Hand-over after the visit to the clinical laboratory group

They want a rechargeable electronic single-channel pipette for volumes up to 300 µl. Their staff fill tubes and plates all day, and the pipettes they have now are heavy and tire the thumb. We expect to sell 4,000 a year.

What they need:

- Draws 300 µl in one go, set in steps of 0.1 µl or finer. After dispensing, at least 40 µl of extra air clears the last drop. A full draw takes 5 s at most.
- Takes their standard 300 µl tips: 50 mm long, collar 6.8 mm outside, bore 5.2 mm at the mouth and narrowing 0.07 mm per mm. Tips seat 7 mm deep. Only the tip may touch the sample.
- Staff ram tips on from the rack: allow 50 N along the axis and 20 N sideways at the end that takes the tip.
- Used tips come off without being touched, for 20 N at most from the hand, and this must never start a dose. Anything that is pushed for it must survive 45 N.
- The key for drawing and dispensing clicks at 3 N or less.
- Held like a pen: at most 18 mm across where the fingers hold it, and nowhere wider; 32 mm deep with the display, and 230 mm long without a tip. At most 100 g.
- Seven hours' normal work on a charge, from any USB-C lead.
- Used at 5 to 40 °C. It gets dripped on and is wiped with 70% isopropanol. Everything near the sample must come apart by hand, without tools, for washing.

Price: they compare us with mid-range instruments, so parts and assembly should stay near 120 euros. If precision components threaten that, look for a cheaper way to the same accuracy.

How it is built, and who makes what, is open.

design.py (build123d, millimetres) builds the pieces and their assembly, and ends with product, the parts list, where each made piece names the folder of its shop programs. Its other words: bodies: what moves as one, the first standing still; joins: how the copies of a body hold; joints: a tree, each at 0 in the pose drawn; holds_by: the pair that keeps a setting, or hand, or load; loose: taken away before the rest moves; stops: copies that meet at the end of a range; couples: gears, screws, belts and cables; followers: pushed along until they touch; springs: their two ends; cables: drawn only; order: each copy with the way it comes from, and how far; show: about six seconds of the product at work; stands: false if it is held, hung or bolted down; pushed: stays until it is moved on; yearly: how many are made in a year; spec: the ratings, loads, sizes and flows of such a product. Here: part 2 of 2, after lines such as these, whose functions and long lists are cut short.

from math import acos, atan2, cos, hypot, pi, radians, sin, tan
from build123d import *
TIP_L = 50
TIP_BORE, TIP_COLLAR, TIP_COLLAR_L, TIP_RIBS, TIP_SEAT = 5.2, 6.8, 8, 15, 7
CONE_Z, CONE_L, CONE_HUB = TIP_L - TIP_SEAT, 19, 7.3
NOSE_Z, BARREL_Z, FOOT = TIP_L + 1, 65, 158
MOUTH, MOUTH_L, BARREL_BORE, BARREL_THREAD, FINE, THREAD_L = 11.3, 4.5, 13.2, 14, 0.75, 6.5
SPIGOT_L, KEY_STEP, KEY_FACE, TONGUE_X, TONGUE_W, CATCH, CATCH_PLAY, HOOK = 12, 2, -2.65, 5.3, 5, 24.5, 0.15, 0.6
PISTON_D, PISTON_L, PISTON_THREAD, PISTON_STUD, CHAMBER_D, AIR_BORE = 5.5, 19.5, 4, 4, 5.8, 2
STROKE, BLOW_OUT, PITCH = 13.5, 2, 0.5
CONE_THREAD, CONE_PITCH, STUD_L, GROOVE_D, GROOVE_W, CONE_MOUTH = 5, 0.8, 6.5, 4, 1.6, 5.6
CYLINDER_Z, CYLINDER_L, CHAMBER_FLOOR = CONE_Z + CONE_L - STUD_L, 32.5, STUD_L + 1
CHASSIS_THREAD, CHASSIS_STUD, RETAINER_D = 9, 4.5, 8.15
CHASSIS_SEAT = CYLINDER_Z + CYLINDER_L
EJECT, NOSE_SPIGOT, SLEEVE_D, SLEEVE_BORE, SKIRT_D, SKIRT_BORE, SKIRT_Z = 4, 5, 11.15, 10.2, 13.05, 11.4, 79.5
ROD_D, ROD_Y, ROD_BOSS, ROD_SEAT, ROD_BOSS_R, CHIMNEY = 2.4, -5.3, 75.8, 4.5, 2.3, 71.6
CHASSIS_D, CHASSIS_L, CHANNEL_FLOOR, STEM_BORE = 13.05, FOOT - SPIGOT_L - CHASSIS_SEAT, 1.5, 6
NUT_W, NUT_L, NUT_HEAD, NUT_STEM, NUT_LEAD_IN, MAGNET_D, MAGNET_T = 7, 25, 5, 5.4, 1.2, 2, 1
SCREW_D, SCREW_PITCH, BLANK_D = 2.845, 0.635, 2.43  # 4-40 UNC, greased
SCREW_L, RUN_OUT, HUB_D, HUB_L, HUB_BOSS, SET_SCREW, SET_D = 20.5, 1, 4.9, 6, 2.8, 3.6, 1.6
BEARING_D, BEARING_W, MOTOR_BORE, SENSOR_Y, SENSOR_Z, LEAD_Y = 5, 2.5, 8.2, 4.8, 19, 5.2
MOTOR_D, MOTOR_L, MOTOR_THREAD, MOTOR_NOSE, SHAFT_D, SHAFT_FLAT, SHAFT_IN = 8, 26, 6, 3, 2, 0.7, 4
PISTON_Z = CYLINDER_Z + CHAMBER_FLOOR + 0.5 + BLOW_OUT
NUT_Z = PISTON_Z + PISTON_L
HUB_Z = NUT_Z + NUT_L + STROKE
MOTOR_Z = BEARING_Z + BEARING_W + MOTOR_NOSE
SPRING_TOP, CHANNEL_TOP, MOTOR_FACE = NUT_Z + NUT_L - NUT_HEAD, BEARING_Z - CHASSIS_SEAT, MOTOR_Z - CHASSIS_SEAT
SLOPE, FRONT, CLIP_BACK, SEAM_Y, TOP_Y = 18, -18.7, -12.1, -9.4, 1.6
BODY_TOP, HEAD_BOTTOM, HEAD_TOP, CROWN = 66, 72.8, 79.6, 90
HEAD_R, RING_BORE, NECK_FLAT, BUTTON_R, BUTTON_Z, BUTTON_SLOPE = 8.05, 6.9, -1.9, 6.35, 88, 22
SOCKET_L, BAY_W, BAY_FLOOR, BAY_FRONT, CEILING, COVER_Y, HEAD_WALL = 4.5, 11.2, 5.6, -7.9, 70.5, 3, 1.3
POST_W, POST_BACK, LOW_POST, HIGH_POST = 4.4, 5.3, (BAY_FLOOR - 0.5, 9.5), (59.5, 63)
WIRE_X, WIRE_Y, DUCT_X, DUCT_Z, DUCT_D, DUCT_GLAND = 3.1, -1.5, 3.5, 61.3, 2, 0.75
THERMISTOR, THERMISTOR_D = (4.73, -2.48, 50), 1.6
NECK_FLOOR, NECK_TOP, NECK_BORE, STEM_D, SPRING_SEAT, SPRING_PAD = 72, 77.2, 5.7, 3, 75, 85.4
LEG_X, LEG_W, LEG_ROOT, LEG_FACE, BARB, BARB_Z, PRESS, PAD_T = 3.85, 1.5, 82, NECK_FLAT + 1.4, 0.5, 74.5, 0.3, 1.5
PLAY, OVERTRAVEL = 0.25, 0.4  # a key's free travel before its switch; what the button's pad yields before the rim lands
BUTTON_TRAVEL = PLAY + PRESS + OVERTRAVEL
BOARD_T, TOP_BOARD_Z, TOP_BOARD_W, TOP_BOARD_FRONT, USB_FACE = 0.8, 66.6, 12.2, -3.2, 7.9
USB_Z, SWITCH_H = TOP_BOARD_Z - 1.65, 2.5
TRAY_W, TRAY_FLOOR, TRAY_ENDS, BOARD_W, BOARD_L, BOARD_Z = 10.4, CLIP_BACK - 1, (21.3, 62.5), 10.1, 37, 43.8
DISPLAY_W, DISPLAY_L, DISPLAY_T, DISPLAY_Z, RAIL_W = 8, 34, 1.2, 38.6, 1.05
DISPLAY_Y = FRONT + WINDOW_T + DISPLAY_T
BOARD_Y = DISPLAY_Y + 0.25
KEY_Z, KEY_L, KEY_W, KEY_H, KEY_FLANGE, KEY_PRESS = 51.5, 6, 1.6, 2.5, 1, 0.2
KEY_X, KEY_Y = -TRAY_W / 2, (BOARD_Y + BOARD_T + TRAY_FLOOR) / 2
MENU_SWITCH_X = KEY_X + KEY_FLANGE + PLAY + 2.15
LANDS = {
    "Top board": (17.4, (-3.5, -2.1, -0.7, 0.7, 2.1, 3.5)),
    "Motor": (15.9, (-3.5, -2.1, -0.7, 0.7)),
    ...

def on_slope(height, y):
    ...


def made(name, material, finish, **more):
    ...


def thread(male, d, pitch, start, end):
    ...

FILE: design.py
def lead(d, colour, *points):
    """A wire through (x, y, height over the body's foot)."""
    ways = [Vector(points[min(k + 1, len(points) - 1)]) - Vector(points[max(k - 1, 0)]) for k in range(len(points))]
    return {"d": d, "finish": f"{colour} plastic", "through": [["frame", [x, y, FOOT + z], list(way.normalized())] for (x, y, z), way in zip(points, ways)]}


def ribbon(colour, path, name, cores):
    """Wires side by side along a path, to their lands on the main board."""
    (row, places), (top_row, top_places) = LANDS[name], LANDS["Main board"]
    wires = []
    for k in cores:
        start = [(top_places[k], -top_row, TOP_BOARD_Z)] if name == "Top board" else []
        shift = 0.42 * (k - sum(cores) / len(cores))
        wires.append(lead(0.4, colour, *start, *[(x + shift, y, z) for x, y, z in path], (places[k], BOARD_Y + BOARD_T, BOARD_Z + row)))
    return wires


def duct(side, tier):
    """The way from the cell's bay into the tray, at one of three heights."""
    return [(DUCT_X * side, y, DUCT_Z + 0.45 * (tier - 1)) for y in (BAY_FRONT + 1.2, SEAM_Y, TRAY_FLOOR - 0.6)]


def riser(side):
    """The way from the motor's room up a front corner of the bay."""
    return [(WIRE_X * side, WIRE_Y, SOCKET_L - 0.5), (WIRE_X * side, WIRE_Y, BAY_FLOOR + 1), *[(3.6 * side, -5.4, z) for z in (13, 20, 52, 58)], *duct(side, 0)]


def act(name, joint, start, end, grip, at, by, curve):
    return {"act": name, "joint": joint, "from": start, "to": end, "grip": grip, "at": at, "hold": "Barrel-1", "by": by, "curve": curve, "source": "worked"}


def put(*copies, way=(0, 0, 1), travel=30):
    return {"put": [c if c[0] == "@" or c[-1].isdigit() else c + "-1" for c in copies], "from": list(way), "travel": travel}


BLACK, BELOW, AHEAD, BEHIND = "#262729 plastic", (0, 0, -1), (0, -1, 0), (0, 1, 0)
MOTOR, BEARING = "geared stepper motor 8 mm, 16:1, 20 steps, 3 V 0.5 W, 6 mNm", "ball bearing MR52ZZ, 2 x 5 x 2.5"
TOP_SWITCH, SIDE_SWITCH = "tact switch 4.7 x 3.5 x 2.5, 1.6 N", "side-push tact switch 3.5 x 2.9, 2.2 N"
TURN = 360 / SCREW_PITCH
FULL = 300 / (pi * PISTON_D**2 / 4)  # 12.63 mm for 300 µl
THREADS = {
    "Body": [thread(True, BARREL_THREAD, FINE, -THREAD_L, 0)],  # timed, so that the barrel's panels come to the side
    "Barrel": [thread(False, BARREL_THREAD, FINE, FOOT - BARREL_Z - THREAD_L - 0.5, FOOT - BARREL_Z)],
    "Chassis": [thread(True, CHASSIS_THREAD, FINE, -CHASSIS_STUD, 0), thread(False, MOTOR_THREAD, FINE, MOTOR_FACE - MOTOR_NOSE - 0.3, MOTOR_FACE)],
    "Cylinder": [thread(True, CONE_THREAD, CONE_PITCH, 0, STUD_L - GROOVE_W), thread(False, CHASSIS_THREAD, FINE, CYLINDER_L - CHASSIS_STUD - 0.3, CYLINDER_L)],
    "Tip cone": [thread(False, CONE_THREAD, CONE_PITCH, CONE_L - STUD_L - 0.3, CONE_L - GROOVE_W - 0.2)],
    "Lead screw": [thread(True, SCREW_D, SCREW_PITCH, -SCREW_L, -RUN_OUT)],
    "Drive nut": [thread(False, SCREW_D, SCREW_PITCH, NUT_L - NUT_HEAD - 0.5, NUT_L - NUT_LEAD_IN), thread(False, PISTON_THREAD, PITCH, 0, PISTON_STUD + 0.5)],
    "Piston": [thread(True, PISTON_THREAD, PITCH, PISTON_L + 1, PISTON_L + PISTON_STUD)],
}
MOTOR_END, SENSOR_END = MOTOR_Z + MOTOR_L - FOOT, CHASSIS_SEAT + SENSOR_Z + 1.55 - FOOT
CABLES = [
    *ribbon("blue", [(-2.8, WIRE_Y, MOTOR_END), *riser(-1)], "Motor", (0, 1, 2, 3)),
    *ribbon("yellow", [*[(0, LEAD_Y + 0.25, z) for z in (SENSOR_END, SENSOR_END + 6, -20, -SPIGOT_L - 2)], *[(0, 4.4, z) for z in (-SPIGOT_L, -6, MOTOR_END)], (1.5, 2.5, MOTOR_END + 0.7), *riser(1)], "Home sensor", (0, 1, 2)),
    *ribbon("grey", [(-3.9, -3.2, 63.5), *duct(-1, 2)], "Top board", (0, 1, 2)),
    *ribbon("grey", [(3.9, -3.2, 63.5), *duct(1, 2)], "Top board", (3, 4, 5)),
    *ribbon("red", [(-2.5, 0, HIGH_POST[0] + 1.5), (-3.2, -3, DUCT_Z), *duct(-1, 1)], "Cell", (0,)),
    *ribbon("black", [(2.5, 0, LOW_POST[1] - 1.5), *[(4.6, -4.2, z) for z in (12, 20, 52, 59)], *duct(1, 1)], "Cell", (1,)),
    *[lead(0.3, "white", (*THERMISTOR[:2], THERMISTOR[2] + 3), (*THERMISTOR[:2], 62 + x), (1.5 + x, -2.3, 65), (x, -LANDS["Thermistor"][0], TOP_BOARD_Z)) for x in LANDS["Thermistor"][1]],
    *[lead(0.3, "orange", (x, DISPLAY_Y - 0.6, DISPLAY_Z + DISPLAY_L / 2), (x, BOARD_Y, BOARD_Z + LANDS["Display"][0])) for x in LANDS["Display"][1]],
]
THUMB = [0, FRONT + 4, FOOT + on_slope(HEAD_TOP, FRONT + 4)[1]]

product = {
    "name": "Electronic pen pipette, 300 µl",
    "yearly": 4000,
    "stands": False,
    "pieces": {
        **made("Body", "PEI", BLACK, threads=THREADS["Body"]),
        **made("Back cover", "PEI", BLACK),
        **made("Display housing", "PEI", BLACK),
        **made("Window", "PC", "#030303 plastic"),
        **made("Menu key", "PEI", BLACK),
        **made("Button", "PEI", BLACK),
        **made("Eject head", "PEI", BLACK),
        **made("Ejector rod", "stainless steel 17-4 PH", "stainless steel"),  # age-hardened
        **made("Barrel", "aluminium 6061-T6", "#262729 anodised", threads=THREADS["Barrel"]),
        **made("Ejector sleeve", "stainless steel 304", "stainless steel"),
        **made("Ejector nose", "PEI", BLACK),
        **made("Chassis", "PPS-GF40", BLACK, threads=THREADS["Chassis"]),
        **made("Lead screw", "stainless steel 304", "stainless steel", threads=THREADS["Lead screw"]),
        **made("Drive nut", "brass C360", "brass", threads=THREADS["Drive nut"]),
        **made("Piston", "stainless steel 420", "stainless steel", threads=THREADS["Piston"]),
        **made("Cylinder", "stainless steel 303", "stainless steel", threads=THREADS["Cylinder"]),
        **made("Seal retainer", "acetal (POM)", "white plastic"),
        **made("Tip cone", "PPS-GF40", BLACK, threads=THREADS["Tip cone"]),
        **made("Contact", "phosphor bronze", "nickel", flexible=True),
        **made("Ejector spring", "stainless steel 304", "stainless steel"),
        **made("Piston spring", "stainless steel 304", "stainless steel"),
        **made("Button spring", "stainless steel 304", "stainless steel"),
        **made("Cell spring", "spring steel", "nickel"),
        **made("Main board", "FR4", "green"),
        **made("Top board", "FR4", "green"),
        "Display": {"bought": "OLED module 1.25 inch, I2C, with its own driver and touch controller, 3.3 V 0.05 W", "finish": "black plastic", "material": "glass", "grams": 1.2},
        "Motor": {"bought": MOTOR, "finish": "steel", "material": "steel", "grams": 7, "threads": [thread(True, MOTOR_THREAD, FINE, -MOTOR_NOSE, 0)]},
        "Motor shaft": {"bought": MOTOR, "finish": "steel", "material": "steel", "grams": 0.3},
        "Bearing outer ring": {"bought": BEARING, "finish": "steel", "material": "steel", "grams": 0.13},
        "Bearing inner ring": {"bought": BEARING, "finish": "steel", "material": "steel", "grams": 0.07},
        "Home sensor": {"bought": "Hall switch 3.3 V with leads", "finish": "black plastic", "material": "epoxy", "grams": 0.06},
        "Thermistor": {"bought": "NTC thermistor 10k, bead with leads", "finish": "black plastic", "material": "epoxy", "grams": 0.02},
        "Cell": {"bought": "lithium-ion cell 10440, 3.7 V 350 mAh, with protection circuit", "finish": "blue plastic", "material": "steel", "grams": 10},
        "Pipetting switch": {"bought": TOP_SWITCH, "finish": "steel", "material": "PA6", "grams": 0.1},
        "Pipetting switch plunger": {"bought": TOP_SWITCH, "finish": "black plastic", "material": "PA6", "grams": 0.01},
        "Menu switch": {"bought": SIDE_SWITCH, "finish": "steel", "material": "PA6", "grams": 0.05},
        "Menu switch plunger": {"bought": SIDE_SWITCH, "finish": "black plastic", "material": "PA6", "grams": 0.01},
        "USB socket": {"bought": "USB-C receptacle for charging, 8.94 x 3.26 x 7.35", "finish": "steel", "material": "steel", "grams": 0.4},
        "Button pad": {"bought": "FOOT 3x1.5"},
        "Piston seal": {"bought": "ORING 5.5x1", "material": "rubber FKM"},
        "Cone seal": {"bought": "ORING 4x1", "material": "rubber FKM"},
        "Duct seal": {"bought": "ORING 2x1", "material": "rubber EPDM"},
        "Magnet": {"bought": "MAGNET 2x1"},
        "Circlip": {"bought": "DIN6799 1.5"},
        "Set screw": {"bought": "ISO4026 M1.6x2"},
        "Body screw": {"bought": "TAPPING 1.7x6"},
        "Clip screw": {"bought": "TAPPING 1.7x6"},
        "Tip": {"bought": "pipette tip 300 µl", "finish": "clear", "material": "PP medical", "grams": 0.3},
    },
    "bodies": {
        "frame": ["Body-1"],
        "screw": ["Lead screw-1", "Motor shaft-1", "Set screw-1", "Bearing inner ring-1"],
        "piston": ["Drive nut-1", "Magnet-1", "Piston-1"],
        "ejector": ["Eject head-1", "Ejector rod-1", "Circlip-1", "Ejector sleeve-1", "Ejector nose-1"],  # the spring keeps the sleeve against the rod
        "button": ["Button-1", "Button pad-1"],
        "top plunger": ["Pipetting switch plunger-1"],
        "menu key": ["Menu key-1"],
        "side plunger": ["Menu switch plunger-1"],
        "tip": ["Tip-1"],
    },
    "joins": [
        ["Window-1", "Display housing-1", "glue"],
        ["Display-1", "Window-1", "glue"],
        ["Menu switch-1", "Main board-1", "solder"],
        ["Pipetting switch-1", "Top board-1", "solder"],
        ["USB socket-1", "Top board-1", "solder"],
        ["Button-1", "Body-1", "snap"],  # once in the neck's windows the barbs only stop it, and it slides
        ["Button pad-1", "Button-1", "glue"],
        ["Contact-1", "Body-1", "clamp"],
        ["Contact-2", "Body-1", "clamp"],
        ["Cell spring-1", "Contact-1", "solder"],
        ["Thermistor-1", "Body-1", "glue"],  # on a soft bead of silicone, against the cell's can
        ["Home sensor-1", "Chassis-1", "glue"],  # and its leads in their groove
        ["Chassis-1", "Body-1", "snap"],
        ["Motor-1", "Chassis-1", "glue"],  # screwed in with thread locker
        ["Set screw-1", "Lead screw-1", "glue"],  # screwed in with thread locker
        ["Ejector rod-1", "Eject head-1", "glue"],  # the rod bears on the floor of its hole
        ["Circlip-1", "Ejector rod-1", "snap"],
        ["Ejector nose-1", "Ejector sleeve-1", "glue"],  # the sleeve bears on the nose's shoulder
        ["Piston-1", "Drive nut-1", "glue"],  # screwed in with thread locker
        ["Magnet-1", "Drive nut-1", "glue"],
    ],
    "joints": [
        {"name": "motor", "type": "hinge", "on": "frame", "moves": "screw", "at": [0, 0, HUB_Z], "axis": BELOW, "range": [-BLOW_OUT * TURN, STROKE * TURN]},
        {"name": "piston", "type": "slide", "on": "frame", "moves": "piston", "at": [0, 0, NUT_Z], "axis": [0, 0, 1], "range": [-BLOW_OUT, STROKE]},
        {"name": "eject", "type": "slide", "on": "frame", "moves": "ejector", "at": [0, ROD_Y, FOOT], "axis": BELOW, "range": [0, EJECT]},
        {"name": "button", "type": "slide", "on": "frame", "moves": "button", "at": [0, TOP_Y, FOOT + NECK_FLOOR], "axis": BELOW, "range": [0, BUTTON_TRAVEL]},
        {"name": "top switch", "type": "slide", "on": "frame", "moves": "top plunger", "at": [0, TOP_Y, FOOT + TOP_BOARD_Z + BOARD_T + 1], "axis": BELOW, "range": [0, PRESS]},
        {"name": "menu", "type": "slide", "on": "frame", "moves": "menu key", "at": [KEY_X, KEY_Y, FOOT + KEY_Z], "axis": [1, 0, 0], "range": [0, PLAY + KEY_PRESS]},
        {"name": "side switch", "type": "slide", "on": "frame", "moves": "side plunger", "at": [MENU_SWITCH_X, BOARD_Y + BOARD_T + 0.675, FOOT + KEY_Z], "axis": [1, 0, 0], "range": [0, KEY_PRESS]},
        {"name": "tip", "type": "slide", "on": "frame", "moves": "tip", "at": [0, 0, TIP_L], "axis": BELOW, "range": [0, 12], "loose": True, "holds_by": ["Tip cone-1", "Tip-1"]},
    ],
    "couples": [{"follows": "piston", "drive": "motor", "ratio": 1 / TURN, "between": ["Drive nut-1", "Lead screw-1"]}],
    "followers": [
        {"joint": "tip", "between": ["Tip-1", "Ejector nose-1"], "pushed": True},
        {"joint": "top switch", "between": ["Pipetting switch plunger-1", "Button pad-1"], "toward": -1},
        {"joint": "side switch", "between": ["Menu switch plunger-1", "Menu key-1"], "toward": -1},
    ],
    "stops": [
        {"joint": "piston", "at": -BLOW_OUT, "between": ["Drive nut-1", "Chassis-1"]},
        {"joint": "piston", "at": STROKE, "between": ["Drive nut-1", "Lead screw-1"]},
        {"joint": "eject", "at": 0, "between": ["Circlip-1", "Body-1"]},
        {"joint": "eject", "at": EJECT, "between": ["Eject head-1", "Display housing-1"]},
        {"joint": "button", "at": 0, "between": ["Button-1", "Body-1"]},
        {"joint": "button", "at": BUTTON_TRAVEL, "between": ["Button-1", "Body-1"]},
        {"joint": "top switch", "at": PRESS, "between": ["Pipetting switch plunger-1", "Pipetting switch-1"]},
        {"joint": "menu", "at": 0, "between": ["Menu key-1", "Display housing-1"]},  # the switch returns the key only as far as its play, in which it floats
        {"joint": "menu", "at": PLAY + KEY_PRESS, "between": ["Menu key-1", "Menu switch plunger-1"]},
        {"joint": "side switch", "at": KEY_PRESS, "between": ["Menu switch plunger-1", "Menu switch-1"]},
    ],
    "springs": [
        {"copy": "Ejector spring-1", "from": ["frame", [0, 0, BARREL_Z + MOUTH_L]], "to": ["ejector", [0, 0, SKIRT_Z]]},
        {"copy": "Piston spring-1", "from": ["frame", [0, 0, CHASSIS_SEAT + CHANNEL_FLOOR]], "to": ["piston", [0, 0, SPRING_TOP]]},
        {"copy": "Button spring-1", "from": ["frame", [0, TOP_Y, FOOT + SPRING_SEAT]], "to": ["button", [0, TOP_Y, FOOT + SPRING_PAD]]},
    ],
    "cables": CABLES,
    "order": [
        {"group": "drive", "steps": [
            put("Chassis"),
            {"group": "nut", "steps": [put("Drive nut"), put("Magnet", way=BEHIND), put("Piston spring", way=BELOW)]},
            {"put": ["@nut"], "path": [[0, 0, 5], [0, -20, 5]]},
            put("Lead screw", travel=50),
            put("Bearing outer ring", "Bearing inner ring"),
            put("Motor", "Motor shaft", travel=45),
            put("Set screw", way=AHEAD),
            put("Home sensor", way=BEHIND),
        ]},
        put("Body"),
        put("@drive", way=BELOW, travel=40),
        {"group": "clip", "steps": [put("Display housing"), put("Duct seal-1", "Duct seal-2", way=BEHIND)]},
        put("@clip", way=AHEAD),
        put("Clip screw-1", "Clip screw-2", way=BEHIND),
        {"put": ["Menu key-1"], "path": [[3, 0, 0], [3, -15, 0]]},
        {"group": "main board", "steps": [put("Main board"), put("Menu switch", "Menu switch plunger", way=BEHIND)]},
        put("@main board", way=AHEAD),
        {"group": "window", "steps": [put("Window"), put("Display", way=BEHIND)]},
        put("@window", way=AHEAD),
        {"group": "head", "steps": [put("Eject head"), put("Ejector rod", way=BELOW)]},
        put("@head", travel=160),
        put("Circlip", way=BEHIND),
        put("Thermistor", way=BEHIND),
        {"group": "top board", "steps": [put("Top board"), put("Pipetting switch", "Pipetting switch plunger"), put("USB socket", way=BELOW)]},
        put("@top board", way=BEHIND),
        put("Button spring"),
        {"group": "button", "steps": [put("Button"), put("Button pad", way=BELOW)]},
        put("@button"),
        {"group": "minus", "steps": [put("Contact-1"), put("Cell spring")]},
        put("@minus", way=BEHIND),
        put("Contact-2", way=BEHIND),
        put("Cell", way=BEHIND),
        put("Back cover", way=BEHIND),
        put("Body screw-1", "Body screw-2", way=BEHIND),
        put("Piston", way=BELOW),
        {"group": "cylinder", "steps": [put("Cylinder"), put("Piston seal"), put("Seal retainer")]},
        put("@cylinder", way=BELOW, travel=40),
        put("Cone seal", way=BELOW),
        put("Tip cone", way=BELOW),
        {"group": "barrel", "steps": [put("Barrel"), put("Ejector spring", travel=100), put("Ejector sleeve", travel=100), put("Ejector nose", way=BELOW)]},
        put("@barrel", way=BELOW, travel=125),
        put("Tip", way=BELOW),
    ],
    "show": [
        {"light": True, "seconds": 0.4},
        {"move": {"button": BUTTON_TRAVEL}, "seconds": 0.2},
        {"move": {"button": 0, "motor": FULL * TURN}, "seconds": 1.5},
        {"move": {"button": BUTTON_TRAVEL}, "seconds": 0.2},
        {"move": {"button": 0, "motor": -1.5 * TURN}, "seconds": 1.5},
        {"move": {"motor": 0}, "seconds": 0.4},
        {"move": {"eject": EJECT}, "seconds": 0.9},
        {"move": {"eject": 0}, "seconds": 0.9},
    ],
    "spec": {
        "size": [16, 28.4, 248.3],
        "grams": 87,
        "mates": [["Tip cone-1", "tip cone 200"], ["Tip-1", "tip 200"]],
        "wetted": ["Tip-1"],
        "meets": ["water", "ethanol"],
        "range_c": [5, 40],
        "volts": 3.7,
        "watts": 0.6,  # while the motor runs; about 0.15 on average, or eight hours on a charge
        "work": [
            {"drive": "motor", "by": "motor", "out": "piston", "travel": STROKE + BLOW_OUT, "newtons": 2.5, "rated": 6},
            {"drive": "eject", "by": "finger", "out": "eject", "travel": EJECT, "newtons": 10},
        ],
        "loads": [
            {"joint": "eject", "newtons": 45},
            {"on": "Tip cone-1", "newtons": 50, "way": [0, 0, 1], "at": [0, 0, CONE_Z]},
            {"on": "Tip cone-1", "newtons": 20, "way": [0, 1, 0], "at": [0, 0, CONE_Z]},
        ],
        "flows": [{"of": "air", "bar": 0.03, "in": [0, 0, 1], "out": [0, 0, PISTON_Z - 1], "bore": 0.5}],
        "acts": [
            act("key press (menu)", "menu", 0, PLAY + KEY_PRESS, "Menu key-1", [KEY_X - KEY_H, KEY_Y, FOOT + KEY_Z], ["the dome of a bought switch"], [[0, 0], [PLAY, 0], [PLAY + 0.12, 2.2], [PLAY + 0.17, 1.3], [PLAY + KEY_PRESS, 3]]),
            act("tip on", "tip", 12, 0, "Tip-1", [TIP_COLLAR / 2, 0, TIP_L - 1], [["Tip-1", "Tip cone-1"]], [[12, 0], [0.6, 0], [0.3, 5], [0, 12]]),
            act("key press (draw up, dispense)", "button", 0, BUTTON_TRAVEL, "Button-1", [0, TOP_Y, FOOT + BUTTON_Z], ["Button spring-1", "the dome of a bought switch"],
                [[0, 0.8], [PLAY, 0.9], [PLAY + 0.26, 2.5], [PLAY + 0.33, 2], [BUTTON_TRAVEL, 6]]),
            act("tip eject", "eject", 0, EJECT, "Eject head-1", THUMB, ["Ejector spring-1", ["Tip-1", "Tip cone-1"]], [[0, 3.1], [1, 3.4], [1.1, 14], [1.7, 3.6], [EJECT, 4.3]]),
            {"act": "plug in the charger", "mate": "USB-C plug", "grip": "Back cover-1", "at": [0, USB_FACE, FOOT + USB_Z], "hold": "Body-1",
             "by": ["the latch of a bought socket"], "curve": [[0, 0], [3, 3], [5, 12], [6.2, 6]], "source": "USB Type-C: 5 to 20 N"},
        ],
    },
}
